Survey firms and light-freight operators need to carry instruments or parcels to places with no runway. They want a hybrid cargo drone: it takes off and lands upright on electric lift, then cruises on a fixed wing with petrol power. They buy it from a catalogue as an airframe kit with its drives. Two people must be able to assemble it in the field from a van.

The cargo is a box or a sensor, held in the buyer's own clamps. It differs from flight to flight, so the aircraft must be easy to balance again. People work close to it on the ground, so they must be able to disable the lift drive from outside, clear of anything that turns. Fuel must be kept apart from the electronics.

This is a middle-priced product. The maker is a small airframe workshop working in wood, sheet plastic and printed parts. It has no equipment for laminating composites, and tooling must pay back over a few hundred aircraft.

| Need | Target or limit |
|---|---|
| Volume | 100 a year |
| Take-off mass | 50 kg at most |
| Mass without fuel and cargo | 30 kg |
| Cargo | 15 kg, up to 400 × 250 × 150 mm |
| Flight time | 2 h with 15 kg; 4 h with 10 kg |
| Cruise | 100 to 120 km/h |
| Hover on one charge | 0.11 h at 8.5 kW, from a 44.4 V supply |
| Span; length | 4.2 m; 2.9 m at most |
| Longest piece when apart, propellers off | 1.9 m |
| Weather | -10 to 45 °C, light rain |

---

**1. Loads that size the airframe**

- Hover: 50 kg on four rotors is 50 × 9.81 / 4 = 123 N each.
- Flight: I take 3 g for gusts and pull-ups, so each half wing lifts 736 N.
- Landing: I take 2 g, or 981 N on the feet.
- Balance: the centre of gravity must stay within 30 mm of the rotors' middle. With the pairs 1,325 mm apart, the busier pair then lifts at most 10 % more than the other.

**2. Separate lift and cruise drives**

Tilting rotors would save dead weight in cruise, but each needs a loaded pivot that fails dangerously. Four fixed rotors need only motor bearings. The price is that the aircraft can't hold level in hover if one rotor fails. It would fall, so the autopilot is set to hover only inside a geofence over ground clear of people; its radius has still to be worked out from height and drift.

The rotors are 762 mm across. Ideal hover power is 4 × 123 N × 10.5 m/s = 5.2 kW. At 60 % overall efficiency that is about 8.5 kW. Rotors of 559 mm would need 8.5 × 762 / 559 = 11.6 kW and cut hover to 0.08 h.

Each motor gives 4.4 N m in hover and 7.5 N m at peak. That torque would allow about 1.7 times the thrust, but the motor's 4 kW limits it to about 1.5 times. Four six-cell packs of 14 Ah form two strings: 44.4 V × 28 Ah = 1,243 Wh. Using three quarters of that gives 0.11 h.

**3. Two booms, spaced by the propellers**

A tractor engine in the nose would blow its exhaust over the cargo and bring petrol past the electronics. The engine therefore pushes from behind the pod, and the 7 kg of lift packs lie in the nose to balance it. A single tail boom would run through its propeller, so two booms carry both the rotors and the tail.

They stand 710 mm off centre. A lift rotor's tip then passes 344 mm from the pusher's axis, and the pusher's radius is 305 mm, which leaves 39 mm. Booms 50 mm further in would make the discs overlap.

Each boom has two 30 × 10 × 1 mm carbon tubes in a formed ASA shell. At full torque the front motor would bend them by 209 N × 0.597 m = 125 N m, about 120 MPa. Bolts and controller windows lie between the tubes, so nothing cuts them.

**4. A wing that comes apart without losing its spar**

The wing area is about 1.32 m². At 50 kg and 100 km/h it needs a lift coefficient of 0.79, which leaves room before the stall, at about 1.2 for a plain wing.

A one-piece wing would be 3.8 m long, so it parts at the pod and at 820 mm from the centre. Carbon tubes slide through both joints. At 3 g the bending is greatest at the ribs inside the pod: 617 N × 0.86 m = 530 N m on a 40 × 2.5 mm tube, or 530,000 / 2,600 mm³ = 204 MPa. Where two tubes meet end to end, 532 mm out, the 16 × 1.5 mm carbon caps take over: 287 N m / 51 mm / 24 mm² is about 230 MPa.

The skins are 1 mm birch plywood with the grain at 45°, which resists twist. Plywood won't bend round the leading edge, so the skins lap onto printed nylon noses.

**5. Fuel in the middle, cargo below it**

The tank's middle is at station 982, and the rotors' middle is at 985. Burning fuel hardly shifts the balance.

Cargo hangs from a 20 mm square carbon rail under the keel and slides to balance. At 3 g, 15 kg at mid-rail gives 441 N × 532 mm / 4 = 59 N m between the end screws, or 128 MPa. The rail's underside is 222 mm above the ground.

A tray under the hatch is meant for 150 N, which a load test at 3 g must prove, but it lies 350 mm ahead of the balance point. About 4.3 kg there uses up the whole 30 mm, and anything more must be offset from the rail.

A closed frame behind the tank keeps every fuel joint outside the tank away from the avionics. The engine's sealed pump, control unit and ignition switch do share the fuel bay, so it is vented and drained. The tank's only opening lies behind that frame, within reach of a service window. That frame alone would leave the tank's shell in one room with the avionics and, through the seam frame's lower window, with the lift packs. A 1 mm plywood cover, 1.9 mm above the tank, therefore closes its bay from side to side, and a panel of the same sheet shuts the window. Both are bonded in and sealed with epoxy. A leak ahead of the tank's cradles runs out through the bay's own drain. Behind each cradle petrol can stand 7 mm deep, so the belly needs a further drain hole close behind each; these are still missing.

Control unit and ignition switch belong on the dry side too, so that only the sealed pump stays with the fuel. That is missed: their new places, and a sealed way for their leads through the frame behind the tank, have to be worked out.

**6. Legs that spring**

Two bent 7075-T6 bows, 7.94 mm thick, serve as both legs and springs. Each rear foot takes about 275 N at 2 g. At the bolt holes, 275 × 325 mm / 450 mm³ = 199 MPa, well under the yield of about 500 MPa. If the rear feet touch first, each takes up to 490 N, or 354 MPa. A landing on one foot has still to be worked out. Each bow screws into a tapped aluminium plate under two frames, so the thin shell isn't asked to carry the screws.

**7. Control forces**

| Drive | Needs | Has |
|---|---|---|
| Elevator, 25° at 120 km/h | about 1.0 N m | 1.28 N m continuous at the hinge |
| Lift motor, hover | 4.4 N m; 4.6 N m in the busier pair at 30 mm off balance | 4.4 N m continuous, 7.5 N m peak |
| Pusher, cruise | about 2.3 kW | 7 kW |

Off balance, the busier lift motors thus miss their continuous rating by 5 %. Their heating over 0.11 h at 45 °C must be worked out before release; if it is too much, they need a larger size.

The elevator has the largest hinge load: 680 Pa × 0.091 m² × 0.066 m × an assumed coefficient of 0.25 = 1.0 N m. The same servo serves ailerons and rudders. The surfaces turn on pinned nylon hinges.

**8. Processes for 100 aircraft a year**

- Pod and boom shells: vacuum-formed ASA on cheap one-sided tools. The sides lean so that they release.
- Frames, ribs, webs, skins, tank cover and seam panel: laser-cut plywood, with the wing's ribs and webs slotted so that they locate each other. Wing and stabiliser skins are steamed over a form.
- Boom ribs: routed, 18 mm thick, because bolt sleeves pass through them.
- Fin roots, fins, rudders, winglets, and the noses of wing and stabiliser: nylon powder printing, for hollow curved shapes without moulds.
- Tank: rotationally moulded HDPE, in one seamless piece.
- Motor mounts: milled aluminium. Their bosses stand through the shell so that the screws clamp only metal.
- Bows: laser-cut plate, bent soft and then hardened to T6, because hard 7075 could crack at the tight bends above the feet. Silencers: sawn tube, welded. Pusher propeller: routed beech.
- Trays: laser-cut phenolic laminate. Aileron and elevator noses: sawn spruce.
- Bought: carbon profiles, motors, controllers, engine, servos, packs, avionics and fasteners.

**9. Wiring that parts where the airframe parts**

A controller draws 48 A in hover and 90 A at peak, through 100 A contacts in a plug at the wing root. Further plugs part the leads at the outer panels, booms and tail. The arming plug breaks both battery strings. It sits under the nose, 331 mm clear of the nearest rotor disc in plan.

Two converters with backup batteries supply the servos and the engine. There is no generator, so cruise draws an estimated 45 W from the lift packs: 180 Wh in four hours, or a seventh of their charge. Petrol runs in 3 mm hose through a header tank, pump and filter.

**10. Order of assembly**

1. Bond plates, frames, seam panel and cradles into the bellies; join the fore shells.
2. Strap in the tank and bond the cover over it; fit the centre ribs and sleeves; close the deck.
3. Build each wing panel on its spar, close the skins and hang the ailerons; build the fins and stabiliser with their control surfaces.
4. Close the booms over tubes, mounts and wiring; fit motors and controllers.
5. Bolt on the bows, rail, engine and silencers; slide in the avionics.
6. In the field: join the inner panels, outer panels, booms and tail.
7. Fit propellers, packs and hatch; balance; insert the arming plug last.

For service, each control-surface servo comes out with its cover and each controller with its lid. The tank shell and its straps stay in the pod, under the cover; its stopper and hoses come out through the service window.

**11. Check against the brief**

| Target | Verdict |
|---|---|
| 50 kg take-off | Met with 15 kg of cargo, but only 1.4 kg of fuel |
| 30 kg empty | Missed: the parts add up to about 33.6 kg, because plywood and sheet plastic are heavy. Would the buyer take 32.7 kg, which leaves fuel for just 2 h, less a reserve to be set from measured fuel use? |
| 15 kg cargo and its size | Size met at rest: 400 mm goes into the 476 mm between the bows, 250 mm between their legs, and 150 mm under the rail leaves 72 mm for clamps. How much of that the bows' spring takes at 2 g has to be worked out; strength to be proved by a load test |
| Easy to balance again | To be tested, also without cargo: sliding 15 kg by 100 mm shifts the balance by 30 mm |
| 2 h with 15 kg | Missed: at about 1.15 kg/h it needs 2.3 kg of fuel. Pod, wing, booms and tail must together lose the missing 0.9 kg, plus the fuel reserve and the mass of the starter-generator; a new mass sum has yet to show that they can |
| 4 h with 10 kg | To be tested: 4.6 kg needed, 6.4 kg available |
| 100 to 120 km/h | To be tested |
| 0.11 h hover at 8.5 kW, 44.4 V | To be tested: it takes 75 % of a full charge, or about 90 % together with four hours' cruise, and cold packs give less. A hover at -10 °C must set the charge at which the autopilot turns back |
| Span, length | Met: 3.80 m; 2.57 m over the turning rotors |
| Longest piece | Met: boom, 1.69 m |
| Field assembly by two people | To be tested |
| Lift drive disabled from outside | Met: the arming plug, clear of the rotors |
| Fuel apart from the electronics | Partly met: closed walls part the tank and every fuel joint from the avionics and the lift packs, and their tightness is to be tested; missed for the engine's own units, which share the fuel bay |
| -10 to 45 °C, light rain | To be tested, above all at the vents and the exposed controller fins |
| 100 a year | Processes suit it; capacity to be tested |
| Middle price; tooling paid back over a few hundred aircraft | Not costed: parts, labour and tools must be priced before release |

Fuel use assumes a lift-to-drag ratio of 10, a propeller efficiency of 65 % and 0.5 kg/kWh. The engine has no starter and must be started from outside. That brings hands to the propeller, so a safe start is missed. It needs a starter-generator worked by radio, which also spares the packs the cruise load. The torque that turns the engine over, the controller that charges the lift packs, the leads past the fuel bay and the added mass have to be worked out.

The model that follows doesn't yet have the starter-generator, the lighter structure, the drain holes behind the tank's cradles or the dry places for control unit and ignition switch. All must be made and tried before its release, with every thinned part load-tested and the empty mass settled with the buyer.

design.py (build123d, millimetres) builds the pieces and their assembly, and ends with product, the parts list, where each made piece names the folder of its shop programs. Its other words: bodies: what moves as one, the first standing still; joins: how the copies of a body hold; joints: a tree, each at 0 in the pose drawn; loops: pins that close a linkage; cables: drawn only; order: each copy with the way it comes from, and how far; show: about six seconds of the product at work; carries: the load of its use; yearly: how many are made in a year; spec: the ratings, loads, sizes and flows of such a product; drives: what moves each axis; tools: tool points with their payload; balances: it walks, flies, swims or balances. Part 1 of 5:

FILE: design.py
"""Hybrid VTOL cargo drone: four electric lift rotors on twin booms, and a petrol pusher.

X runs aft from the nose, Y toward the right wing, Z up from the floor.
"""

import functools
import math

from build123d import *


SIDES = (-1, 1)  # left, right: copy 1 of a pair is the left one
BOND = 0.1  # epoxy line between a skin and what lies in it
PLAY = 0.1  # a side, round tubes, tabs and tongues
TRIM = 0.09  # a formed shell ends so far short of its seam
EDGE = 0.5  # chamfer on turned pieces
DRILL_POINT = 118
CLEAR = {2.2: 2.5, 3: 3.4, 4: 4.5, 5: 5.5, 6: 6.6}
PILOT = {2.2: 1.7, 2.9: 2.3}  # for thread-forming screws in nylon and wood

POD_ROWS = [  # x, half width at the chine, top, keel
    (0, 0, 311, 311), (15, 29, 353, 299), (50, 68, 397, 285), (110, 110, 442, 270), (200, 148, 485, 255),
    (320, 173, 511, 246), (470, 182, 515, 244), (620, 182, 505, 244), (770, 176, 497, 244), (900, 168, 496, 245),
    (1100, 155, 493, 249), (1280, 131, 485, 261), (1430, 96, 471, 279)]
POD_FULLNESS = {1: 2.2, -1: 3}  # above and below the chine; 2 is an ellipse
POD_LEAN, POD_WALL = 8, 1.5
SEAM_X, POD_END = 770, 1430
CHINE_RISE = 9  # the chine climbs from the nose to the wing at this angle
SILL_HIGH = 28
COAMING_X, COAMING_W, COAMING_T = 150, 18, 4
STRINGER_X, STRINGER = 60, (8, 6)  # it backs the forward chine: start, width and thickness
HATCH_RAIL_X, HATCH_RAIL, SEAL, SEAL_GAP = (176, 770), (14, 3), (4, 3), 2  # along the rim; widths and thicknesses
FORMERS_X, FORMER, LIP = (260, 620), (12, 3), (20, 1.5, 0.7)  # the hatch's ribs; the front seal's width, thickness and bead
HATCH_GAP = 0.4
HATCH_NOSE, HATCH_TAIL = (127, 170, 140), (784.5, 779, 162)  # arcs in the plane of its rim: middle, corner, half width
FORE_END = 779.2  # along the chine: the fore shells are trimmed square to their rims
JOGGLE_X = (764, 768, 806)  # the fore belly steps in, and laps inside the aft belly
LATCH_X, LATCH_DOWN, KEEPER_UP, KEEPER_BOSS_D = 385, 12, 11, 10
PEG_X, PEG_D, PEG_IN = 402, 5, 10
KNOB_AT, KNOB, KNOB_PEG = (712, -105), (10, 4), (4, 3)  # it lifts the hatch's left rear corner; diameters and heights
SCREW_BLOCK, BLOCK_SCREWS = (28, 11, 8), (-9, 9)
LATCH_SCREWS = [(u, -LATCH_DOWN) for u in BLOCK_SCREWS]
FAIRING_ROWS = [  # y, leading edge, trailing edge, height above and below the wing's plane
    (60, 776, 1426, 54, 76), (100, 777, 1394, 51, 76), (130, 779, 1350, 48, 72), (150, 784, 1318, 46, 58),
    (170, 794, 1291, 44, 38), (185, 805, 1277, 43, 28), (200, 815, 1267, 42.5, 22), (220, 823, 1260, 42, 19)]
PANEL_FITTINGS, PANEL_HOLE = [(1285, -75), (1325, -75)], 12  # ignition switch and filler on the right: x, above the chine
SERVICE_X, SERVICE_SIZE, SERVICE_CORNER = 1346, (98, 110), 16  # the way in to the tank's stopper, pump, filter and engine control unit
SERVICE_LAP, SERVICE_T, SERVICE_VENT, DRAINS_X, DRAIN_D = (14, 8), 1.6, (50, 4, 16), (590, 830, 1204), 4  # a vent's length, width and pitch
ARMING_X, ARMING_D, ARMING_LONG, ARMING_PITCH, ARMING_GRIP = 135, 44, 26, 18, 2
ANTENNA_X, ANTENNA_SIZE, ANTENNA_HOLE_D = 962, (46, 34, 10), 12

FRAMES = {"nose": (184, 6), "bay": (500, 6), "seam": (765.5, 9), "tank": (1190, 4), "fire": (1421, 9)}  # front face, thickness
CENTRE_RIB_Y, CENTRE_RIB_T, CENTRE_RIB_Z, STUB_RIB_T = 106, 4, 406, 6
TRAY_T, FLOOR_Z, PAYLOAD_Z, SHELF_Z = 2, 277, 289, 418
FLOOR_FRAMES = {  # front face, thickness, height and half width of the floor, the bow whose plate it stands on
    "pack": (379, 6, FLOOR_Z, 106, None), "first": (677, 9, PAYLOAD_Z, 106, "front"), "second": (720, 9, PAYLOAD_Z, 106, "front"),
    "third": (1209, 9, 298, 60, "rear"), "fourth": (1252, 9, 298, 60, "rear")}
FRAME_ARM = (16, 56, 90)  # its width at the top, where its slope ends, and its height
LIMBER = 5  # a gap on each side of a belly plate lets liquid by
CLEAT_SIZE, CLEAT_PITCH = (17.5, 100, 12), 70
SHELF_X, SHELF_HALF, CLIP_SIZE, CLIP_GRIP = (715, 938), 104, (13, 24, 20), 9
POD_CABLE_HOLE, BAY_CABLE_Z, SEAM_CABLE_Z = (134, 26), 350, 419  # y and diameter; heights
PACK_SIZE, PACK_X, PACK_Y = (200, 80, 65), 385, 41.5
PACK_STRAPS_X, STRAP_W, STRAP_T = (335, 440), 20, 1.2
BUS_X, BUS_SIZE, BUS_PITCH = (213, 237), (16, 96, 3.04), 36
BUS_COVER_HIGH, BUS_COVER_WALL, BUS_COVER_SCREW_Y, BUS_SLOT = 20, 1.2, 53, (9, 19)
TANK_X, TANK_TOP, TANK_MID, TANK_ROOM, TANK_EDGE, TANK_WALL = (779, 1186), 403, 370, 10, 24, 2.5
NECK_D, NECK_X, STOPPER_D, STOPPER_REACH = 45, 1210, 38, 16  # the tank's one opening lies behind the tank frame
STOPPER_TUBES = {"feed": (-9, -5), "fill": (9, -5), "vent": (0, 9)}  # y, and height above the neck's axis
TANK_WAY_Z, TANK_WAY_D = 464, 12  # the engine's two leads pass the tank frame here
CRADLE_X, CRADLE_T = (860, 1080), 6
TANK_SHEET, SEAM_WINDOW, SEAM_WINDOW_Z, SEAM_LAP = 1, (230, 104, 36), FLOOR_Z + 64, 10  # tank cover and seam panel; the window's width, height and corner
BOARD_AT, BOARD_SIZE, BOARD_CORNER, BOARD_HOLES, BOARD_LIFT = (836, -58), (120, 80, 1.6), 3, (112, 72), 6
BOARD_PLUGS = {"supply": (-38, 31), "ignition in": (0, 31), "ignition out": (34, 31), "autopilot": (34, 9), "right wing": (22.75, -9), "left wing": (24, -27)}

# Wing
WING_Z, BOOM_Y = 433, 710
SKIN, STAB_SKIN = 1, 0.8
NOSE_END, NOSE_LAP, NOSE_WALL = 0.02, 0.045, 1.2  # shares of the chord: the skins lap on a printed nose
WING_LE, WING_TE = (808, 0.0725), (1263, -0.027)  # x at the centre line, and its rise for each mm of span
WING_HIGH = {1: 0.098, -1: 0.042}  # of the chord, above and below the wing's plane
ROOT_Y, JOINT_Y, TIP_Y, SEAM = 240, 820, 1803, 0.3
PANELS = {"inner": (ROOT_Y + SEAM, JOINT_Y), "outer": (JOINT_Y + SEAM, TIP_Y)}
WINGLET_ROWS = [  # y, z, roll, leading edge, trailing edge, height of the upper face
    (1822, 1, 6, 940, 1214, 26), (1842, 6, 20, 948, 1214, 22), (1860, 17, 38, 975, 1215, 16),
    (1876, 33, 50, 1040, 1216, 10), (1890, 51, 55, 1125, 1217, 6), (1899, 64, 56, 1192, 1219, 2.5)]
WINGLET_PLUG, WINGLET_WALL = 12, 1.2
# The wing's inside
SPAR_X, REAR_SPAR_X, SLOT_Z, CAP = 1000, 1095, 8, (16, 1.5)
JOINERS = {"main": (965, 10, 40), "rear": (1075, 7, 16)}  # x, z, diameter
JOINER_WALLS = {"main": {"centre": 2.5, "outer": 1.5}, "rear": {"centre": 1, "outer": 1}}
SLEEVE_WALL, JOINER_SPLIT, JOINER_END = 0.6, 532, 1048
BOOM_RIB_T, BOOM_RIB_X, ROUTER_R = 18, 904, 3.5
RIBS = {  # panel, inboard face, thickness
    "root": ("inner", PANELS["inner"][0], 6), "middle": ("inner", 385, 3), "inner": ("inner", JOINER_SPLIT - 6, 12),
    "boom": ("inner", BOOM_Y - BOOM_RIB_T / 2, BOOM_RIB_T), "joint": ("inner", JOINT_Y - 6, 6),
    "outer root": ("outer", PANELS["outer"][0], 6), "sleeve": ("outer", JOINER_END - 14, 9), "stop": ("outer", JOINER_END, 4),
    "servo": ("outer", 1300, 4), "outer": ("outer", 1550, 4)}
WEBS = {  # panel, x, thickness, and its two ends: no web cuts into the boom rib
    "inner": ("inner", SPAR_X, 5, PANELS["inner"][0], RIBS["boom"][1] - BOND), "joint": ("inner", SPAR_X, 5, sum(RIBS["boom"][1:]) + BOND, JOINT_Y),
    "rear": ("inner", REAR_SPAR_X, 3, PANELS["inner"][0], RIBS["boom"][1] - BOND), "outer": ("outer", SPAR_X, 3, PANELS["outer"][0], TIP_Y - WINGLET_PLUG - PLAY)}
ROOT_LUGS, JOINT_LUG = [(880, 20), (1125, 8.5)], (1037, 4)  # x, z
LUG_T, LUG_W, LUG_HEAD, LUG_REACH, LUG_END = 9.53, 18, (30, 8), 31, 12
SOCKET_SIZE, SOCKET_BOSS_D, SOCKET_BOSS_Z = (28, 40, 17), 18, 20
PLUG_X, PLUG_Z, PLUG_D, PLUG_LONG, LOOM_WAY_D = 920, 10, 40, 22, 26
CABLE_Z, WEB_HOLE_Y, WAY_D = 7, 1330, 10  # the aileron's lead and the pitot's hose
SERVO_PLUG_D, PITOT_AT, PITOT_MAST_D, SKIN_CORNER = 14, (1040, 570), 8, 2
HOSE_BORES = (-1.5, 1.5)  # in the pitot's coupling at the right wing's root

BOOM_Z, BOOM_WALL = 396, 1
BOOM_SECTION, BOOM_ROUND = (38, 16.1, 18, 5), (18.5, 18, 3, 16)  # half width, half height, lean of the side, corner
BOOM_X = (215, 275, 1690, 1800)  # tip, end of the nose, start of the taper, end
BEAM, BEAM_WALL, BEAM_CORNER, BEAM_Y = (10, 30), 1, 1.5, 25.6  # the rectangular tubes
BOLT_X, CRUSH_TOP = (920, 1172), (36, 15)  # tops above the wing's plane
CRUSH_D, CRUSH_HEAD_D, CRUSH_HEAD_T, BUSH_HEAD_T = 12, 20, 5, 2
BLOCK_LONG, BLOCK_WINDOW, BLOCK_WINDOW_Y = 20, (11, 22), 13.7
SADDLE_X, SADDLE_W, SADDLE_WALL, SADDLE_RAMP = (804, 1238), 56, 6, (62, 130)  # the ramp's length and radius
DROP, DROP_D, HAND_HOLE_D = (890, 0), 22, 38  # cable way from wing to boom; the boom's plugs draw out through the hand hole
ROTOR_X = (323, 1648)
ROTOR_ANGLES, ROTOR_HANDS = (119, 14, 141, 70), (-1, 1, 1, -1)  # front left, front right, rear left, rear right
LOOP_SIDES, LOOP_AFT = (1, -1, -1, -1), 34  # the phase leads pass round this side of the boom
LOOP_Y, LOOP_D = (0, 17), 22  # their holes, front and rear
ESC_X, ESC_SIZE, ESC_FINS = (480, 1490), (120, 40, 25), (104, 26, 6)
ESC_WINDOW, ESC_LID, ESC_HOLES, LID_SCREW_X, LID_CORNER = (140, 41), (168, 46, 1.21), (114, 28), 76, 4
LAND_HIGH = BOOM_ROUND[1]  # the lids' lands stand level with the boom's round end
MOUNT_SIZE, MOUNT_CORNER, MOUNT_STEP, MOTOR_CIRCLE = (44, 2 * (BEAM_Y - BOND) - BEAM[0]), 4, (8, 2.5), 48
MOUNT_HIGH, MOUNT_BOSS = BEAM[1], (7, 1.5)  # its four bosses stand through the skin, so that the screws clamp only metal
PLATE_D, PLATE_T = 84, 3.04
MOTOR_D, MOTOR_HIGH, HUB_D, HUB_CIRCLE, PILOT_D = 98, 38, 40, 26, 10
SPACER_HIGH, ROTOR_HUB_T, CLAMP_T = 22, 12, 3.04
SPACER_POCKET_D = 8  # lightening holes between the screws
LIFT_BLADE = [  # radius, chord, thickness, pitch angle
    (0, 42, 15, 0), (22, 36, 15, 4), (50, 40, 11, 17), (105, 64, 7, 19), (180, 58, 5.5, 12), (280, 42, 3.6, 7.6),
    (350, 27, 2.4, 6), (381, 10, 1.4, 5.6)]
TUBE_D, TUBE_WALL, TUBE_X = 30, 1.5, (1760, 2235)
TAIL_SOCKET_D, TAIL_SOCKET_X, TAIL_PLUG_WALL, CROSS_BOLT_X = 36.6, (1671, 1900), 1.2, 1862
COLLAR_X, COLLAR_HIGH = (1868, 1878), 1.5
SPIGOT_D, SPIGOT_X = TUBE_D - 2 * (TUBE_WALL + PLAY), (1575, TAIL_SOCKET_X[1])  # the tail tube slides on it
SPIGOT_BORE = SPIGOT_D + 2 * BOND
BOLT_FLAT, CROSS_WASHER_T = TAIL_SOCKET_D / 2 - 0.8, 0.8

# Tail
FIN_ROWS = [(320, 2235, 2335, 5), (381, 2163, 2515, 15), (445, 2192, 2512, 14), (773, 2305, 2498, 9)]  # z, edges, half thickness
FIN_WALL, SEAT_WALL, FIN_PLUG, FIN_WEB = 1.3, 2, 12, 90  # the web stands so far ahead of the hinge
FIN_SOCKET = [(2090, 17), (2150, 19.5), (2215, 19.5), (2255, 17), (2272, 12)]  # x, radius
RUDDER_Z, RUDDER_HORN_Z, RUDDER_RAKE = (447, 731), 521, 2.5
STAB_LE, STAB_TE, STAB_HIGH, STAB_HALF = 2205, 2490, 14.5, 688
STAB_BOLTS_X, STAB_CABLE_X, KNOB_SEAT = (2258, 2402), 2300, 18
STAB_SPAR_D, STAB_END_T, STAB_RIB_T, STAB_NOSES = 16, 14, 3, 3
STAB_SERVO_Y = 150  # the rib beside the servo
STAB_RIBS_Y = (-520, -350, -180, -10, STAB_SERVO_Y, 330, 510)

FLAP_CHORD, FLAP_WALL, FLAP_EDGE, FLAP_NOSE = 66, 0.8, 0.85, {"wing": 8, "tail": 5}
FLAP_LAP, FLAP_RIB_END, FLAP_RIB_T, HORN_RIB_Y = 8, 55, 3, 4.5
PROFILES, REBATE = {"aileron": "wing", "elevator": "tail", "rudder": "tail"}, FLAP_WALL + BOND / 2
RUDDER_WEBS = [(3.5, 7), (30, 31)]  # one holds the hinges, one stands under the horn's heel
AILERON_Y, AILERON_AXIS_Z, AILERON_POSE = (1055, 1801), 3.3, (12, 0)
AILERON_THROW, TAIL_THROW = 20, 25
COVE, SKIN_EDGE, HINGE_SPAR_T = 1, 4, 6
HINGE_SHANK, HINGE_NOTCH, HINGE_NOTCH_END, HINGE_SEAT = 3, {"wing": 9.5, "tail": 7.5}, 1, (6.5, 3.1)  # the seat's diameter and depth
HINGES = {"aileron": (-140, 190, 500), "elevator": (-600, -220, 220, 520), "rudder": (-40, 170)}  # from the horn
HORN_HIGH, HORN_T, HORN_PEG_X, HORN_PEG_D = 17, 3, 20, 4
ARM, ROD_SPAN, BALL_OFFSET, BAY_DEPTH = 24, 100, 6.5, 12
BAY_X, BAY_Y, BAY_RIM, COVER_T = (-46, 26), (-9, 53), 1.3, 1.5  # about the servo's arm
BAY_SCREWS = [(x, y) for x in (-42.3, 22.3) for y in (-5, 49)]
SERVO_HOLES = [(x, z) for x in (-34, 14) for z in (-5, 5)]  # standard servo: 48 x 10
SERVO_LUG_Y = (15, 17.5)

BOWS = {"front": (703, 240, 120, 105), "rear": (1235, 253, 135, 90)}  # x, top, half of the flat, inner radius
BOW_LEGS = {"front": (44, -39), "rear": (57, 0)}  # slope, and how far the foot stands aft of the seat
BOW_T, BOW_W, FOOT_R, FOOT_LONG, TOE_R = 7.94, (56, 28), 32, 27, 6
BOW_BOLTS, PAD_SIZE, PAD_CORNER, PAD_EDGE, PAD_LEAN, PAD_RISE = (32, 80), (72, 126), 12, 5, 20, 40
BELLY_PLATE_SIZE, CARGO_PITCH = (52, 104, 9.53), 48  # two M6 in each plate take the cargo rail
RAIL, RAIL_WALL, RAIL_Z = 20, 1, 232  # a square tube under the keel, from bow to bow
RAIL_FLANGE, RAIL_NECK, RAIL_PLUG = (24, 68, 5), 42, 30

# Engine
THRUST_Z, ENGINE_BOLTS = 381, 80  # engine mount: four M6 on 80 square
FIREWALL_WAYS, FIREWALL_WAY_D = [(0, THRUST_Z + 66), (-66, THRUST_Z - 4), (66, THRUST_Z - 4), (0, THRUST_Z - 39)], 20
ISOLATOR, STANDOFF, BLIND_NUT_D = (20, 12), (14, 26), 7.5  # diameter, length
ENGINE_X = POD_END + ISOLATOR[1] + STANDOFF[1]
CYLINDER_X, PORT_Y, PORT_Z, PORT_BOLTS = 44, 56, 33, 58  # from the engine's back face and axis
CAN_D, CAN_WALL, CAN_X, CAN_Z = 44.45, 1.2, (-1, 90), 68
STACK_D, STACK_WALL, STACK_X, STACK_TOP = 22.225, 1, 16, 191
STACK_HOLE, STACK_FOOT = 22.5, 16  # stack and neck end so far from the can's axis
FLANGE_SIZE, GASKET_T, CAN_END_T = (30, 72, 4.76), 0.46, 4
NECK_LONG = CAN_Z - PORT_Z - GASKET_T - STACK_FOOT
CAN_SPIGOT = (CAN_D - 2 * CAN_WALL - 0.15, 2)
THROTTLE_X, THROTTLE_Z, THROTTLE_BORE = 42, 92, 22
PUSHER_X, PUSHER_HUB_T, PUSHER_CIRCLE, PUSHER_HOLE, PUSHER_ANGLE = 1607, 26, 30, 5.2, 40
FACE_PLATE = (44, 4.76)
PUSHER_BLADE = [  # radius, chord, thickness, pitch angle
    (0, 54, 32, 0), (24, 48, 31, 4), (55, 39, 21, 26), (100, 44, 12, 31), (160, 49, 9, 22), (230, 43, 6.5, 16),
    (280, 32, 4.6, 13), (305, 15, 3.2, 12)]

# Bought parts
ISOLATOR_STUD, THUMB_LONG, DAMPER_T, WASHER_T, GROMMET_WALL = 10, 50, 4, 1.6, 1.5
BEARING_SEATS, STATOR_Z, BELL_Z = (1, 22), (11, 27), 28
HUB_X = PUSHER_X - ENGINE_X
CRANK_D, PLUG_CAP_Y, SPARK_PLUG = 20, 116, (10, 22)
HEAD_STUD, HEAD_STUD_Y, HEAD_STUD_PITCH = (8, 44), 98, 30  # under each cylinder: diameter, and depth below the axis
BALL_D, STUD_END, LINK_LONG, ROD_LONG = 5.5, 13, 20, 80
LATCH_PIVOT = (0, -19, 3.4)
POWER_PLUG, PACK_PLUG, SIGNAL_PLUG = (9, 36), (12, 40), (14, 30)  # they hang in the leads: diameter, length
BOOM_PLUGS_X, BOOM_PLUGS_Y, TAIL_PLUG_X, STAB_PLUG_Y = (833, 955), (7, BLOCK_WINDOW_Y), 1890, 610
UNITS = {  # place and size of the boxed units on the trays
    "Autopilot": ((888, 10), (94, 44, 22)), "Telemetry radio": ((802, 14), (50, 30, 12)), "Receiver": ((918, -56), (36, 24, 10)),
    "Airspeed sensor": ((912, 66), (26, 22, 12))}
CONVERTERS_AT, CONVERTER_SIZE = [(806, 70), (866, 70)], (55, 40, 18)  # for the servos, and for the engine
BACKUP_X, BACKUP_Y, BACKUP_SIZE = 734, 52, (34, 100, 17)
SENSOR_X, SENSOR_Y, SENSOR_SIZE = 257, 24, (18, 44, 20)
HEADER, PUMP, FILTER, CLUNK = (40, 96), (30, 60), (20, 36), (12, 24)  # diameter, length


# ---------------------------------------------------------------- curves and lofts

def tan(degrees):
    return math.tan(math.radians(degrees))


def sin(degrees):
    return math.sin(math.radians(degrees))


def cos(degrees):
    return math.cos(math.radians(degrees))


def steps(a, b, count):
    return [a + (b - a) * k / (count - 1) for k in range(count)]


def bunched(a, b, count):
    """Steps that close up toward both ends, where a loft would wave."""
    return [a + (b - a) * (1 - cos(angle)) / 2 for angle in steps(0, 180, count)]


def straight(rows, t):
    """The row at t, on straight lines between the rows."""
    a, b = next(((a, b) for a, b in zip(rows, rows[1:]) if t <= b[0]), rows[-2:])
    return [u + (v - u) * (t - a[0]) / (b[0] - a[0]) for u, v in zip(a[1:], b[1:])]


def fair(rows, t):
    """The row at t, on smooth curves through the rows that never overshoot them."""
    k = next((k for k in range(len(rows) - 1) if t <= rows[k + 1][0]), len(rows) - 2)

    def rate(j):
        a, b = rows[min(max(j, 0), len(rows) - 2)], rows[min(max(j, 0), len(rows) - 2) + 1]
        return [(v - u) / (b[0] - a[0]) for u, v in zip(a[1:], b[1:])]

    def slope(j):
        return [2 * p * q / (p + q) if p * q > 0 else 0 for p, q in zip(rate(j - 1), rate(j))]

    h = rows[k + 1][0] - rows[k][0]
    s = (t - rows[k][0]) / h
    return [(1 + 2 * s) * (1 - s) ** 2 * a + s * (1 - s) ** 2 * h * p + s * s * (3 - 2 * s) * b + s * s * (s - 1) * h * q
            for a, b, p, q in zip(rows[k][1:], rows[k + 1][1:], slope(k), slope(k + 1))]


def parallel(outline, t, off):
    """The section outline(t) of a body, moved outward by off, square to the body's surface."""
    here, there, moved = outline(t), outline(t + 0.01), []
    for k, (p, q) in enumerate(zip(here, there)):
        a, b = here[max(k - 1, 0)], here[min(k + 1, len(here) - 1)]
        nu, nv = (b[1] - a[1]) / math.dist(a, b), (a[0] - b[0]) / math.dist(a, b)
        reach = off * math.hypot(1, ((q[0] - p[0]) * nu + (q[1] - p[1]) * nv) / 0.01)
        moved.append((p[0] + nu * reach, p[1] + nv * reach))
    return moved


def to_level(p, q, level):
    """Where the line from q through p reaches the level."""
    return (p[0] + (q[0] - p[0]) * (level - p[1]) / (q[1] - p[1]), level)


def spline(points):
    return Edge.make_spline([Vector(p) for p in points], parameters=list(range(len(points))))


def ring(*runs):
    """A closed wire: each run of points is a spline, and straight lines join one run to the next."""
    edges = []
    for run, following in zip(runs, runs[1:] + runs[:1]):
        if len(run) > 1:
            edges.append(spline(run))
        if math.dist(run[-1], following[0]) > 1e-6:
            edges.append(Edge.make_line(run[-1], following[0]))
    return Wire(edges)


def block(x, y, z):
    """A box between the limits x, y and z."""
    return Solid.make_box(*(abs(b - a) for a, b in (x, y, z)), Plane((min(x), min(y), min(z))))


def rod(d, start, end):
    way = Vector(end) - Vector(start)
    return Solid.make_cylinder(d / 2, way.length, Plane(start, z_dir=way))


def xyz(place, point=(0, 0, 0)):
    return tuple((place * Pos(point)).position)


def way(place, direction):
    return tuple(Vector(xyz(place, direction)) - place.position)


BASE = (Align.CENTER, Align.CENTER, Align.MIN)
TOP = (Align.CENTER, Align.CENTER, Align.MAX)


# ---------------------------------------------------------------- the pod's form

def chine(x):
    return WING_Z - max(SEAM_X - x, 0) * tan(CHINE_RISE)


def pod_row(x):
    return fair([(math.sqrt(row[0]), *row[1:]) for row in POD_ROWS], math.sqrt(x))


def arch(half, high, fullness, lean, count):
    """Points over a superelliptic arch whose sides lean in."""
    points = []
    for angle in steps(0, 180, count):
        r = (abs(cos(angle)) ** fullness + abs(sin(angle)) ** fullness) ** (-1 / fullness)
        points.append(((half - min(high * tan(lean), half / 2) * r * sin(angle)) * r * cos(angle), high * r * sin(angle)))
    return points


@functools.cache
def pod_line(x, side, inset=0, past=0, count=25):
    """(y, z) over the upper (1) or lower (-1) half of the pod at x, inset from its skin, ending past the chine."""
    def outline(at):
        half, top, keel = pod_row(at)
        high = top - chine(at) if side > 0 else chine(at) - keel
        return [(y, h + side * chine(at)) for y, h in arch(half, high, POD_FULLNESS[side], POD_LEAN, count)]

    points, level = parallel(outline, x, -inset), side * chine(x) - past
    points[0], points[-1] = to_level(points[0], points[1], level), to_level(points[-1], points[-2], level)
    return [(y, side * h) for y, h in points]


def pod_y(x, z, inset=0):
    """Half width of the pod at x and z."""
    side = 1 if z >= chine(x) else -1
    return straight([(side * h, y) for y, h in pod_line(x, side, inset, 0, 181)[:91]], side * z)[0]


def pod_z(x, y, side, inset=0):
    return straight(pod_line(x, side, inset, 0, 181)[::-1], y)[0]


def pod_run(x, side, inset=0, past=0):
    return [(x, y, z) for y, z in pod_line(x, side, inset, past)]


def pod_half(x0, x1, side, inset=0, past=0):
    return Solid.make_loft([ring(pod_run(x, side, inset, past)) for x in bunched(x0, x1, 18)])


def pod_wall(x0, x1, side):
    return Solid.make_loft([ring(pod_run(x, side), pod_run(x, side, POD_WALL)[::-1]) for x in bunched(x0, x1, 18)])


@functools.cache
def fore_form(side, inset=0):
    """The fore top (1) or the fore belly (-1), inset from its skin and carried on past its edges."""
    def section(x, more):
        run = pod_run(x, side, inset + more)
        return ring(run, *[[(x, y + math.copysign(past * tan(POD_LEAN), y), z - side * past)] for _, y, z in (run[-1], run[0])])

    def stretch(x0, x1, count, more=0):
        return Solid.make_loft([section(x, more) for x in bunched(x0, x1, count)])
    tip, past, step = POD_WALL + inset, 6 + inset, POD_WALL + BOND
    if side > 0:
        return stretch(tip, SEAM_X + 2 * inset, 30)
    x0, x1, x2 = JOGGLE_X
    ramp = Solid.make_loft([section(x0, 0), section(x1, step)], ruled=True)
    return stretch(tip, x0, 30).fuse(ramp, stretch(x1, x2 + inset, 5, step), pad(*BOWS["front"][:2], inset))


def rim_plane(above):
    """The plane of the forward chine, or one above it."""
    return Plane((0, 0, chine(0) + above), x_dir=(cos(CHINE_RISE), 0, sin(CHINE_RISE)), z_dir=(-sin(CHINE_RISE), 0, cos(CHINE_RISE)))


CHINE, HATCH = rim_plane(0).location, rim_plane(SILL_HIGH).location


def hatch_arc(arc, shift=0):
    middle, corner, half = arc
    return (corner + shift, -half), (middle + shift, 0), (corner + shift, half)


def hatch_room(gap, below=0):
    """All that lies above the sills, between the hatch's two ends."""
    front, rear = hatch_arc(HATCH_NOSE, gap), hatch_arc(HATCH_TAIL)
    with BuildPart() as room:
        with BuildSketch(rim_plane(SILL_HIGH).offset(-below)):
            with BuildLine():
                for arc in (front, rear):
                    ThreePointArc(*arc)
                for (u0, v0), (u1, v1) in zip(front[::2], rear[::2]):
                    Polyline((u0, v0), (u0, math.copysign(250, v0)), (u1, math.copysign(250, v1)), (u1, v1))
            make_face()
        extrude(amount=250)
    return room.part


def on_pod(x, above, side):
    """On the pod's skin, so far above the chine: x along the chine, y up the skin, z out of it."""
    def skin(dx, dz):
        z = chine(x + dx) + above + dz
        return Vector(x + dx, side * pod_y(x + dx, z), z)
    along, up = skin(10, 0) - skin(-10, 0), skin(0, 10) - skin(0, -10)
    return Location(Plane(skin(0, 0), x_dir=along * -side, z_dir=up.cross(along) * side))


def latch_place(side):
    """At the hatch's rim, on the plane that touches the sill at the latch's screws."""
    return on_pod(LATCH_X, SILL_HIGH - LATCH_DOWN, side) * Pos(0, LATCH_DOWN, 0.05)


def peg_at(side):
    z = chine(PEG_X) + SILL_HIGH
    return Vector(PEG_X, side * (pod_y(PEG_X, z) - PEG_IN), z)


def knob_place():
    """On the hatch's skin, with z out of it."""
    def skin(dx, dy):
        x, y = KNOB_AT[0] + dx, KNOB_AT[1] + dy
        return Vector(x, y, pod_z(x, y, 1))
    along = skin(2, 0) - skin(-2, 0)
    return Location(Plane(skin(0, 0), x_dir=along, z_dir=along.cross(skin(0, 2) - skin(0, -2))))


def keel_seat(x):
    """On the keel: x across the pod, z out of it."""
    return Location(Plane((x, 0, pod_row(x)[2]), x_dir=(0, 1, 0), z_dir=(pod_row(x + 0.5)[2] - pod_row(x - 0.5)[2], 0, -1)))


def keel_rise(x, y):
    return pod_z(x, y, -1, POD_WALL) - pod_z(x, 0, -1, POD_WALL)


def service_outline(lap=(0, 0)):
    with BuildSketch() as outline:
        with Locations((SERVICE_X, 0)):
            RectangleRounded(*(size + 2 * more for size, more in zip(SERVICE_SIZE, lap)), SERVICE_CORNER + lap[1])
    return outline.sketch


def service_seats():
    """Ahead of and behind the service window."""
    return [keel_seat(SERVICE_X + end * (SERVICE_SIZE[0] + SERVICE_LAP[0]) / 2) for end in SIDES]


def pad(x, top, inset=0):
    """The flat land on top of a landing bow."""
    def section(up):
        grow = up * tan(PAD_LEAN) - inset * tan((90 - PAD_LEAN) / 2)
        with BuildSketch() as land:
            RectangleRounded(*(size + 2 * grow for size in PAD_SIZE), PAD_CORNER + grow)
        return Pos(x, 0, top + inset + up) * land.sketch.wire()
    land = Solid.make_loft([section(0), section(PAD_RISE)], ruled=True)
    return land.fillet(PAD_EDGE - inset, land.faces().sort_by(Axis.Z)[0].edges())


# ---------------------------------------------------------------- aerofoils

def thickness(s):
    """An aerofoil's height at the share s of its chord; 1 at its thickest."""
    return 10.25 * (0.2969 * s ** 0.5 - 0.126 * s - 0.3516 * s ** 2 + 0.2843 * s ** 3 - 0.1036 * s ** 4) * (1 - 0.3 * s * s)


def foil(lead, trail, high, end=1, start=0, count=17):
    """(x, height) over one face, from the share end of the chord forward to the share start."""
    shares = [end * (1 - cos(angle)) for angle in steps(90, math.degrees(math.acos(1 - start / end)), count)]
    return [(lead + s * (trail - lead), high * max(thickness(s), 0)) for s in shares]


def foil_face(outline, t, off):
    """The face outline(t) moved out by off. If it reaches the leading edge, that stays on the chord."""
    points = parallel(outline, t, off)
    (x0, high), (x1, _) = outline(t)[-1], outline(t + 0.01)[-1]
    return points if high else points[:-1] + [(x0 - off * math.hypot(1, (x1 - x0) / 0.01), 0)]


def edges_at(y):
    return WING_LE[0] + WING_LE[1] * y, WING_TE[0] + WING_TE[1] * y


def wing_line(y, side, off=0, end=1, start=0):
    """One face of the wing at y, measured from the inside of its skin."""
    def outline(at):
        lead, trail = edges_at(at)
        return foil(lead + SKIN, trail - SKIN, WING_HIGH[side] * (trail - lead), end, start)
    return foil_face(outline, y, off)


def wing_share(x, y):
    lead, trail = edges_at(y)
    return (x - lead - SKIN) / (trail - lead - 2 * SKIN)


def wing_z(x, y, side, off=0):
    lead, trail = edges_at(y)
    return side * (WING_HIGH[side] * (trail - lead) * thickness(wing_share(x, y)) + off)


def stab_line(off=0, end=1, start=0):
    return foil_face(lambda _: foil(STAB_LE + STAB_SKIN, STAB_TE - STAB_SKIN, STAB_HIGH, end, start), 0, off)


def stab_share(x):
    return (x - STAB_LE - STAB_SKIN) / (STAB_TE - STAB_LE - 2 * STAB_SKIN)


def fin_line(z, off=0, end=1):
    """One face of a fin at the height z, measured from the inside of its wall."""
    lead, trail, half = straight(FIN_ROWS, z)
    return foil_face(lambda _: foil(lead + FIN_WALL, trail, half - FIN_WALL, end), 0, off)


def fairing_line(y, side, inset=0, end=1):
    """One face of the wing root's blend at y, inset from its skin."""
    def wing_row(at):
        lead, trail = edges_at(at)
        return (at, lead, trail, *(WING_HIGH[s] * (trail - lead) for s in (1, -1)))

    def outline(at):
        lead, trail, upper, lower = fair(FAIRING_ROWS + [wing_row(ROOT_Y), wing_row(ROOT_Y + 20)], at)
        return foil(lead, trail, (upper if side > 0 else lower) + SKIN, end)
    return foil_face(outline, y, -inset)


def fairing(side, inset=0, past=0, reach=ROOT_Y + 12):
    """The upper or lower half of the right wing root's blend."""
    def section(y):
        run = [(x, y, WING_Z + side * h) for x, h in fairing_line(y, side, inset)]
        return ring(run, *[[(run[k][0] + out * past * tan(3), y, WING_Z - side * past)] for k, out in ((-1, -1), (0, 1))] * (past > 0))
    return Solid.make_loft([section(y) for y in bunched(FAIRING_ROWS[0][0], reach, 20)])


def fairing_z(x, y, side=1, inset=POD_WALL):
    return WING_Z + side * straight(fairing_line(y, side, inset)[::-1], x)[0]


def deck_z(x, y):
    """The height of the deck's inside."""
    return max(pod_z(x, y, 1, POD_WALL), fairing_z(x, y))


def both_faces(upper, lower, put):
    """A whole aerofoil from its two faces, each point placed by put(x, height)."""
    return ring([put(x, h) for x, h in upper], [put(x, -h) for x, h in lower[::-1]])


def flat(x, h):
    return (x, h, 0)


def skin_section(inner, outer, y, side):
    """The cut through one skin at y."""
    inside, outside = ([(x, y, side * h) for x, h in line] for line in (inner, outer))
    return ring(outside, inside[::-1])


def wing_solid(y0, y1, off, end=1):
    return Solid.make_loft([both_faces(wing_line(y, 1, off, end), wing_line(y, -1, off, end), lambda x, h: (x, y, h)) for y in (y0, y1)], ruled=True)


def stab_solid(y0, y1, off, end=1):
    return Solid.extrude(Face(both_faces(*[stab_line(off, end)] * 2, lambda x, h: (x, y0, h))), (0, y1 - y0, 0))


def behind_nose(line):
    """A rib's outline begins behind the nose strip: all that lies ahead of that, for the face line(off, end)."""
    return Pos(line(0, NOSE_LAP)[0][0] + SEAM, 0) * Rectangle(100, 200, align=(Align.MAX, Align.CENTER), mode=Mode.PRIVATE)


def fin_solid(heights, off, end=1):
    return Solid.make_loft([both_faces(fin_line(z, off, end), fin_line(z, off, end), lambda x, h: (x, h, z)) for z in heights], ruled=True)


def propeller(rows, hand, hub_t, count):
    """Two blades along x, lofted through the hub. It pulls toward +z; hand 1 turns anticlockwise about z."""
    def section(r):
        chord, thick, pitch = fair(rows, abs(r))
        lead = hand * math.copysign(1, r)
        blade = min(abs(r) / rows[3][0], 1)
        blade = blade * blade * (3 - 2 * blade)
        points = []
        for angle in range(0, 360, 20):
            square = (abs(cos(angle)) ** 4 + abs(sin(angle)) ** 4) ** (-(1 - blade) / 4)
            u = chord / 2 * cos(angle) * square
            v = thick / 2 * sin(angle) * square * (1 + 0.4 * blade * lead * cos(angle) + 0.5 * blade * sin(angle))
            points.append((r, u * cos(pitch) - v * lead * sin(pitch), hub_t / 2 + u * lead * sin(pitch) + v * cos(pitch)))
        return ring(points[:10], points[9:] + points[:1])
    tip = rows[-1][0]
    return Solid.make_loft([section(r) for r in [-tip, *steps(4 - tip, tip - 4, count), tip]])


# ---------------------------------------------------------------- the booms' form

def boom_section(x, half, high, lean, corner, past=0):
    """The upper half of a boom's cut, carried on past its parting."""
    flat_half = half - high * tan(lean) - corner * tan((90 - lean) / 2)

    def flank(s):
        arc = [(x, s * (flat_half + corner * sin(a)), high - corner + corner * cos(a)) for a in steps(0, 90 - lean, 3)]
        return arc, (x, s * (half + past * tan(lean)), -past)
    (right, a), (left, b) = flank(1), flank(-1)
    return Wire([Edge.make_line(a, right[2]), Edge.make_three_point_arc(*right[::-1]), Edge.make_line(right[0], left[0]),
                 Edge.make_three_point_arc(*left), Edge.make_line(left[2], b), Edge.make_line(b, a)])


def inset_section(section, inset):
    half, high, lean, corner = section
    return half - inset / cos(lean), high - inset, lean, corner - inset


def boom_taper():
    """Places and sections from the flat boom to its round end."""
    return [(x, [u + (v - u) * s * s * (3 - 2 * s) for u, v in zip(BOOM_SECTION, BOOM_ROUND)]) for x, s in zip(bunched(*BOOM_X[2:], 9), bunched(0, 1, 9))]


@functools.cache
def boom_half(inset=0, past=0, beyond=0):
    tip, shoulder, taper, end = BOOM_X
    half, high, lean, corner = full = inset_section(BOOM_SECTION, inset)
    nose = [boom_section(shoulder - (shoulder - tip - inset) * cos(a), half * sin(a), high * sin(a), lean, corner * sin(a), past)
            for a in steps(8, 90, 9)]
    tail = [boom_section(x, *inset_section(row, inset), past) for x, row in boom_taper()]
    parts = [Solid.extrude(Face(boom_section(shoulder, *full, past)), (taper - shoulder, 0, 0)), Solid.make_loft(tail)]
    if beyond:
        parts.append(Solid.extrude(Face(tail[-1]), (beyond, 0, 0)))
    return Solid.make_loft(nose).fuse(*parts)


def boom_former():
    """What fills a boom between its two tubes: x across the boom, y up."""
    with BuildSketch() as former:
        RectangleRounded(MOUNT_SIZE[1], MOUNT_HIGH, 1)
    return former.sketch


# ---------------------------------------------------------------- hinge lines and servo bays

class Surface:
    """A control surface with its linkage. In hinge, x points aft, y along the hinge and z away from the linkage."""

    def __init__(self, name, kind, hand, hinge, skin, droop=0, pose=0, square=None):
        self.name, self.kind, self.hand, self.hinge = name, kind, hand, hinge
        self.profile = PROFILES[kind]
        self.throw = AILERON_THROW if kind == "aileron" else TAIL_THROW
        self.range = [pose - self.throw, pose + self.throw]
        self.flap = hinge * Rot(0, droop - pose, 0)
        self.horn = self.flap * flank_place(self.profile)
        self.horn_ball = self.horn * Pos(0, -hand * BALL_OFFSET, -HORN_HIGH)
        # The bay lies flush in the skin, a pushrod's length ahead of the hinge.
        x = -ROD_SPAN + sum(BAY_X) / 2
        tilt = -math.degrees(math.atan((skin(x + 25) - skin(x - 25)) / 50))
        seat = hinge * Pos(x, 0, skin(x)) * (square or Rot())
        self.bay = seat * Rot(0, tilt, 0) * Pos(-sum(BAY_X) / 2, 0, BAY_DEPTH)
        self.arm = self.bay * Rot(0, -pose * (HORN_HIGH + FLAP_NOSE[self.profile]) / ARM, 0)
        self.arm_ball = self.arm * Pos(0, -hand * BALL_OFFSET, -ARM)
        a, b = self.arm_ball.position, self.horn_ball.position
        axis = Vector(way(hinge, (0, 0, 1)))
        along = (b - a).normalized()
        self.span = (b - a).length
        self.rod = Location(Plane(a, x_dir=along, z_dir=axis - along * axis.dot(along)))
        self.hinges = [u * (-hand if kind == "rudder" else hand) for u in HINGES[kind]]

    def in_bay(self, x, y, z):
        return self.bay * Pos(x, self.hand * y, z)


def flank_angle(profile):
    return math.degrees(math.asin((FLAP_NOSE[profile] - FLAP_EDGE) / FLAP_CHORD))


def flank_place(profile):
    """Where a surface's lower flank leaves its round nose."""
    return Rot(0, -flank_angle(profile), 0) * Pos(0, 0, -FLAP_NOSE[profile])


AILERON_SWEEP = -math.degrees(math.atan(WING_TE[1]))
AILERON_HORN_Y = RIBS["servo"][1] - BAY_Y[1] - BAY_RIM - PLAY + ROD_SPAN * sin(AILERON_SWEEP)
ELEVATOR_X = STAB_TE - FLAP_CHORD
ELEVATOR_HORN_Y = STAB_SERVO_Y - BAY_Y[1] - BAY_RIM - PLAY


def aileron_x(y):
    return edges_at(y)[1] - FLAP_CHORD


def rudder_x(z):
    return FIN_ROWS[2][2] - FLAP_CHORD - (z - FIN_ROWS[2][0]) * tan(RUDDER_RAKE)


def aileron(side):
    x, y = aileron_x(AILERON_HORN_Y), AILERON_HORN_Y
    hinge = Pos(x, side * y, WING_Z + AILERON_AXIS_Z) * Rot(0, 0, side * AILERON_SWEEP)
    return Surface(("left", "right")[side > 0] + " aileron", "aileron", side, hinge,
                   lambda u: wing_z(x + u, y + sum(BAY_Y) / 2, -1, SKIN) - AILERON_AXIS_Z,
                   math.degrees(math.atan(AILERON_AXIS_Z / FLAP_CHORD)), AILERON_POSE[side > 0], Rot(0, 0, -side * AILERON_SWEEP))


def rudder(side):
    x, z = rudder_x(RUDDER_HORN_Z), RUDDER_HORN_Z
    hinge = Location(Plane((x, side * BOOM_Y, z), x_dir=(cos(RUDDER_RAKE), 0, sin(RUDDER_RAKE)), z_dir=(0, side, 0)))
    face = fin_line(z - sum(BAY_Y) / 2, FIN_WALL)[::-1]
    return Surface(("left", "right")[side > 0] + " rudder", "rudder", side, hinge, lambda u: -straight(face, x + u)[0] - 0.4)


AILERONS, RUDDERS = [aileron(side) for side in SIDES], [rudder(side) for side in SIDES]
ELEVATOR = Surface("elevator", "elevator", 1, Pos(ELEVATOR_X, ELEVATOR_HORN_Y, BOOM_Z),
                   lambda u: -STAB_HIGH * thickness(stab_share(ELEVATOR_X + u)) - STAB_SKIN)
SURFACES = [*AILERONS, ELEVATOR, *RUDDERS]


def bay_window(surface):
    """A skin's window round a servo frame, in the plan."""
    with BuildSketch() as window:
        with Locations(xyz(surface.bay, (sum(BAY_X) / 2, sum(BAY_Y) / 2, -BAY_DEPTH))[:2]):
            RectangleRounded(BAY_X[1] - BAY_X[0] + 2 * (BAY_RIM + PLAY), BAY_Y[1] - BAY_Y[0] + 2 * (BAY_RIM + PLAY), 3 + BAY_RIM)
    return window.sketch


# ---------------------------------------------------------------- pod

def latch_holes():
    return [latch_place(side) * Pos(at) for side in SIDES for at in LATCH_SCREWS]


def make_fore_top():
    """The nose and the hatch's two sills. The chine lies on z = 0."""
    home = CHINE.inverse()
    with BuildPart() as top:
        add(home * fore_form(1))
        add(home * fore_form(1, POD_WALL), mode=Mode.SUBTRACT)
        add(block((-10, FORE_END), (-250, 250), (TRIM, 250)), mode=Mode.INTERSECT)
        add(home * hatch_room(0, TRIM), mode=Mode.SUBTRACT)
        with Locations(*[home * place for place in latch_holes()]):
            Cylinder(CLEAR[2.2] / 2, 4 * POD_WALL, mode=Mode.SUBTRACT)
    return top.part


def bow_holes(bow):
    x, top = BOWS[bow][:2]
    return [(x + i * BOW_BOLTS[0] / 2, j * BOW_BOLTS[1] / 2, top) for i in SIDES for j in SIDES]


def cargo_holes(bow):
    x, top = BOWS[bow][:2]
    return [(x, side * CARGO_PITCH / 2, top) for side in SIDES]


def drains():
    """At the lowest point of the cargo bay, of the tank's bay and of the pump's bay."""
    return [(x, 0, pod_row(x)[2]) for x in DRAINS_X[:2]] + [(DRAINS_X[2], 0, BOWS["rear"][1])]


def service_holes():
    return [seat * Pos(u, 0) for seat in service_seats() for u in BLOCK_SCREWS]


def make_fore_belly():
    with BuildPart() as belly:
        add(fore_form(-1))
        add(fore_form(-1, POD_WALL), mode=Mode.SUBTRACT)
        add(CHINE * block((-10, FORE_END), (-250, 250), (-250, -TRIM)), mode=Mode.INTERSECT)
        with Locations(*bow_holes("front"), *cargo_holes("front")):
            Cylinder(CLEAR[6] / 2, 4 * POD_WALL, mode=Mode.SUBTRACT)
        with Locations(drains()[0]):
            Cylinder(DRAIN_D / 2, 4 * POD_WALL, mode=Mode.SUBTRACT)
        with Locations(keel_seat(ARMING_X)):
            Cylinder((ARMING_D + 0.5) / 2, 8 * POD_WALL, mode=Mode.SUBTRACT)
    return belly.part


def pair(shape):
    return [shape, shape.mirror(Plane.XZ)]


@functools.cache
def aft_room(side):
    """The inside of the deck (1) or of the aft belly (-1), carried on past its edges."""
    room = pod_half(SEAM_X - 4, POD_END + 6, side, POD_WALL, 4).fuse(*pair(fairing(side, POD_WALL, 3.5)))
    return room if side > 0 else room.fuse(pad(*BOWS["rear"][:2], POD_WALL))


def aft_shell(side):
    with BuildPart() as shell:
        add(pod_half(SEAM_X, POD_END, side))
        add(pair(fairing(side, reach=ROOT_Y)))
        if side < 0:
            add(pad(*BOWS["rear"][:2]))
        add(aft_room(side), mode=Mode.SUBTRACT)
        split(bisect_by=Plane((0, 0, WING_Z + side * TRIM), z_dir=(0, 0, side)))
    return shell.part


def lug_screws():
    return [(x, side * (ROOT_Y - LUG_REACH)) for side in SIDES for x, _ in ROOT_LUGS]


ANTENNA_Z = pod_row(ANTENNA_X - ANTENNA_SIZE[0] / 2)[1]


def make_deck():
    with BuildPart() as deck:
        add(aft_shell(1))
        with Locations(*[(x, y, WING_Z) for x, y in lug_screws()]):
            Cylinder((SOCKET_BOSS_D + 0.5) / 2, 80, align=BASE, mode=Mode.SUBTRACT)
        with Locations((ANTENNA_X, 0, WING_Z)):
            Cylinder(ANTENNA_HOLE_D / 2, 80, align=BASE, mode=Mode.SUBTRACT)
    return deck.part


def make_aft_belly():
    with BuildPart() as belly:
        add(aft_shell(-1))
        with Locations(*bow_holes("rear"), *cargo_holes("rear")):
            Cylinder(CLEAR[6] / 2, 4 * POD_WALL, mode=Mode.SUBTRACT)
        with Locations(*drains()[1:]):
            Cylinder(DRAIN_D / 2, 4 * POD_WALL, mode=Mode.SUBTRACT)
        with Locations(*[on_pod(x, above, 1) for x, above in PANEL_FITTINGS]):
            Cylinder((PANEL_HOLE + 0.2) / 2, 8 * POD_WALL, mode=Mode.SUBTRACT)
        extrude(service_outline(), THRUST_Z, mode=Mode.SUBTRACT)
        with Locations(*service_holes()):
            Cylinder(CLEAR[2.2] / 2, 4 * POD_WALL, mode=Mode.SUBTRACT)
    return belly.part


def make_service_cover():
    """It laps over the window under the aft belly. Air comes in by its slots and leaves through the firewall"""
    reach = SERVICE_SIZE[0] / 2 + SERVICE_LAP[0] + 4
    with BuildPart() as cover:
        add(Solid.make_loft([ring(pod_run(x, -1, -PLAY - SERVICE_T), pod_run(x, -1, -PLAY)[::-1]) for x in bunched(SERVICE_X - reach, SERVICE_X + reach, 7)]))
        extrude(service_outline(SERVICE_LAP), THRUST_Z, mode=Mode.INTERSECT)
        with Locations(*service_holes()):
            Cylinder(CLEAR[2.2] / 2, 4 * SERVICE_T, mode=Mode.SUBTRACT)
        with BuildSketch():
            with Locations((SERVICE_X, 0)):
                with GridLocations(SERVICE_VENT[2], 1, 3, 1):
                    SlotOverall(*SERVICE_VENT[:2], rotation=90)
        extrude(amount=THRUST_Z, mode=Mode.SUBTRACT)
    return cover.part


def make_hatch():
    """Its rim lies on z = 0."""
    home = HATCH.inverse()
    with BuildPart() as hatch:
        add(home * pod_wall(100, SEAM_X + 2, 1))
        add(home * hatch_room(HATCH_GAP), mode=Mode.INTERSECT)
        with Locations(*[home * latch_place(side) * Pos(0, KEEPER_UP, -2) for side in SIDES]):
            Cylinder((KEEPER_BOSS_D + 0.4) / 2, 16, mode=Mode.SUBTRACT)
        with Locations(home * knob_place()):
            Cylinder(KNOB_PEG[0] / 2 + BOND, 4 * POD_WALL, mode=Mode.SUBTRACT)
    return hatch.part


def make_hatch_knob():
    with BuildPart() as knob:
        Cylinder(KNOB[0] / 2, KNOB[1], align=BASE)
        fillet(knob.edges().sort_by(Axis.Z)[-1], 2)
        Cylinder(KNOB_PEG[0] / 2, KNOB_PEG[1], align=TOP)
        chamfer(knob.edges().sort_by(Axis.Z)[0], EDGE)
    return knob.part


def sill_y(x):
    """A bond's width inside the sill's edge."""
    return pod_y(x, chine(x) + SILL_HIGH - TRIM, POD_WALL + BOND)

def make_coaming():
    """It stiffens a sill, and takes the hatch's peg"""
    end = FRAMES["seam"][0] - PLAY - (COAMING_T + TRIM) * sin(CHINE_RISE)
    outer = [(x / cos(CHINE_RISE), sill_y(x), 0) for x in steps(COAMING_X, end, 24)]
    with BuildPart() as coaming:
        with BuildSketch():
            add(Face(ring([(u, v - COAMING_W, 0) for u, v, _ in outer], outer[::-1])))
            with Locations((PEG_X / cos(CHINE_RISE), peg_at(1).Y)):
                Circle(PEG_D / 2 + 0.5, mode=Mode.SUBTRACT)
        extrude(amount=COAMING_T)
    return coaming.part


def rim_strip(place, span, heights, wide):
    """A strip along the right side in the plane of place, a bond's width inside the skin at both these heights."""
    outer = [(u, min(pod_y(*xyz(place, (u, 0, w))[::2], POD_WALL + BOND) for w in heights), 0) for u in steps(*span, 24)]
    return Face(ring([(u, v - wide, 0) for u, v, _ in outer], outer[::-1]))


def make_chine_stringer():
    """Fore belly and fore top both lap on it"""
    wide, t = STRINGER
    with BuildPart() as stringer:
        extrude(rim_strip(CHINE, (STRINGER_X, JOGGLE_X[0] / cos(CHINE_RISE) - 1), (-t / 2, t / 2), wide), t, dir=(0, 0, 1))
    return stringer.part


def make_hatch_rail():
    """It keeps the hatch's edge straight, and presses the seal"""
    wide, t = HATCH_RAIL
    with BuildPart() as rail:
        with BuildSketch():
            add(rim_strip(HATCH, HATCH_RAIL_X, (SEAL_GAP, SEAL_GAP + t), wide))
            with Locations((PEG_X / cos(CHINE_RISE), peg_at(1).Y)):
                Circle(PEG_D / 2 + 0.5, mode=Mode.SUBTRACT)
        extrude(amount=t)
    return rail.part


def hatch_former(x):
    """It stands on both rails, and keeps the hatch from spreading"""
    deep, t = FORMER
    narrow = min(x, x + t, key=lambda at: pod_row(at)[1])
    outer, inner = ([flat(*p) for p in pod_line(narrow, 1, POD_WALL + BOND / 2 + inset)] for inset in (0, deep))
    with BuildPart() as former:
        with BuildSketch():
            add(Face(ring(outer, inner[::-1])))
            with Locations((0, chine(x + t) + SILL_HIGH + (SEAL_GAP + HATCH_RAIL[1]) / cos(CHINE_RISE))):
                Rectangle(500, 100, align=(Align.CENTER, Align.MAX), mode=Mode.SUBTRACT)
        extrude(amount=t)
    return former.part


def make_front_hatch_former():
    return hatch_former(FORMERS_X[0])


def make_rear_hatch_former():
    return hatch_former(FORMERS_X[1])


def under_seam(angle, behind, inset):
    """A point so far behind the hatch's front seam and inside the pod's outer face, at this angle round from the right sill."""
    middle, corner, half = HATCH_NOSE
    radius, x = (half ** 2 + (corner - middle) ** 2) / (2 * (corner - middle)), corner
    for _ in range(10):
        rim = chine(x) + SILL_HIGH
        reach, = straight([(90 - math.degrees(math.atan2(y, z - rim)), math.hypot(y, z - rim)) for y, z in pod_line(x, 1, inset, 0, 181)], angle)
        y, up = reach * cos(angle), reach * sin(angle)
        x = (middle + behind + radius - math.sqrt(radius ** 2 - y ** 2) - up * sin(CHINE_RISE)) * cos(CHINE_RISE)
    return x, y, chine(x) + SILL_HIGH + up


def make_lip_seal():
    """A beaded rubber flap from sill to sill, stuck under the nose. The hatch's front edge presses the bead down; it is drawn free"""
    (wide, t, bead), face = LIP, POD_WALL + BOND / 2
    corners = [(-wide / 2, face), (wide / 2 - 6, face), (wide / 2 - 3, face - bead), (wide / 2, face), (wide / 2, face + t), (-wide / 2, face + t)]
    with BuildPart() as seal:
        add(Solid.make_loft([Wire.make_polygon([under_seam(angle, *corner) for corner in corners]) for angle in steps(0, 180, 25)]))
    return seal.part


def make_sill_seal():
    """Drawn at its free thickness: the hatch's rail squeezes it by a third."""
    with BuildPart() as seal:
        extrude(rim_strip(HATCH, HATCH_RAIL_X, (SEAL[1] + SEAL_GAP,), SEAL[0]), SEAL[1], dir=(0, 0, 1))
    return seal.part


def make_screw_block():
    """Bonded inside a shell, for two screws of a latch or a cover"""
    with BuildPart() as part:
        Box(*SCREW_BLOCK, align=TOP)
        chamfer(part.edges().group_by(Axis.Z)[-1], 1)
        with Locations(*[(u, 0) for u in BLOCK_SCREWS]):
            Hole(PILOT[2.2] / 2)
    return part.part


def hatch_block(side):
    """Bonded into the hatch: it carries the latch's keeper and a locating peg"""
    peg, seat, foot = Pos(peg_at(1)) * Rot(0, -CHINE_RISE, 0), latch_place(1) * Pos(0, KEEPER_UP, 0), SEAL_GAP + HATCH_RAIL[1]
    with BuildPart() as part:
        with Locations(peg * Pos(-12, 4, foot)):
            Box(40, 22, 14, align=BASE)
        add(pod_half(LATCH_X - 40, LATCH_X + 50, 1, POD_WALL + BOND), mode=Mode.INTERSECT)
        with Locations(seat):
            Cylinder(KEEPER_BOSS_D / 2, 10, align=TOP)
            Cylinder(2.5, 7, align=TOP, mode=Mode.SUBTRACT)
        split(bisect_by=rim_plane(SILL_HIGH).offset(foot))
        with Locations(peg * Pos(0, 0, -5)):
            Cylinder(PEG_D / 2, foot + 6, align=BASE)
            Cone(PEG_D / 2 - 1, PEG_D / 2, 1.5, align=TOP)
        if side < 0:
            mirror(about=Plane.XZ, mode=Mode.REPLACE)
    return part.part


def make_left_hatch_block():
    return hatch_block(-1)


def make_right_hatch_block():
    return hatch_block(1)


def frame_outline(x, ahead=0, step=0):
    """The inside of the pod at x, as a flat outline: x across the pod, y up. Its upper half is taken further ahead, and its lower half steps in."""
    inset = POD_WALL + BOND
    upper, lower = pod_line(x - ahead, 1, inset, -2), pod_line(x, -1, inset + step)
    return Face(ring([flat(*p) for p in upper], [flat(*p) for p in lower[::-1]]))


def open_frame(name, window, cables):
    """A frame under the hatch: the coamings lie in its corners, and the stringers in its sides."""
    x, t = FRAMES[name]
    top = chine(x) + SILL_HIGH - (COAMING_T + TRIM) / cos(CHINE_RISE)
    with BuildPart() as frame:
        with BuildSketch():
            add(frame_outline(x + t, t) if name == "bay" else frame_outline(x))
            with Locations((0, top)):
                Rectangle(500, 300, align=(Align.CENTER, Align.MIN), mode=Mode.SUBTRACT)
                Rectangle(2 * (min(sill_y(x - 1), sill_y(x + t)) - COAMING_W) - PLAY, 2 * COAMING_T)
            with Locations((0, (FLOOR_Z + top) / 2)):
                RectangleRounded(window, top - FLOOR_Z - 36, 14, mode=Mode.SUBTRACT)
            with Locations(*[(side * pod_y(x, chine(x)), chine(x + t / 2)) for side in SIDES]):
                Rectangle(2 * (STRINGER[0] + POD_WALL + 1), STRINGER[1] + t * tan(CHINE_RISE) + 3 * PLAY, mode=Mode.SUBTRACT)
            with Locations(*[(side * y, z) for y, z in cables for side in SIDES]):
                Circle(POD_CABLE_HOLE[1] / 2, mode=Mode.SUBTRACT)
        extrude(amount=t)
    return frame.part


def make_nose_frame():
    return open_frame("nose", 170, [])


def make_bay_frame():
    return open_frame("bay", 200, [(POD_CABLE_HOLE[0], BAY_CABLE_Z)])


def make_seam_frame():
    x, t = FRAMES["seam"]
    with BuildPart() as frame:
        with BuildSketch():
            add(frame_outline(x + t, step=POD_WALL + BOND))
            with Locations((0, SHELF_Z + 23)):
                RectangleRounded(2 * SHELF_HALF + 3, 52, 1.5, mode=Mode.SUBTRACT)
            with Locations((0, SEAM_WINDOW_Z)):
                RectangleRounded(*SEAM_WINDOW, mode=Mode.SUBTRACT)
            with GridLocations(2 * POD_CABLE_HOLE[0], 1, 2, 1):
                with Locations((0, SEAM_CABLE_Z)):
                    Circle(POD_CABLE_HOLE[1] / 2, mode=Mode.SUBTRACT)
        extrude(amount=t)
    return frame.part


def make_seam_panel():
    """It shuts the seam frame's lower window, between the tank and the lift packs"""
    with BuildPart() as panel:
        with BuildSketch():
            with Locations((0, SEAM_WINDOW_Z)):
                RectangleRounded(SEAM_WINDOW[0] + 2 * SEAM_LAP, SEAM_WINDOW[1] + 2 * SEAM_LAP, SEAM_WINDOW[2] + SEAM_LAP)
        extrude(amount=TANK_SHEET)
    return panel.part
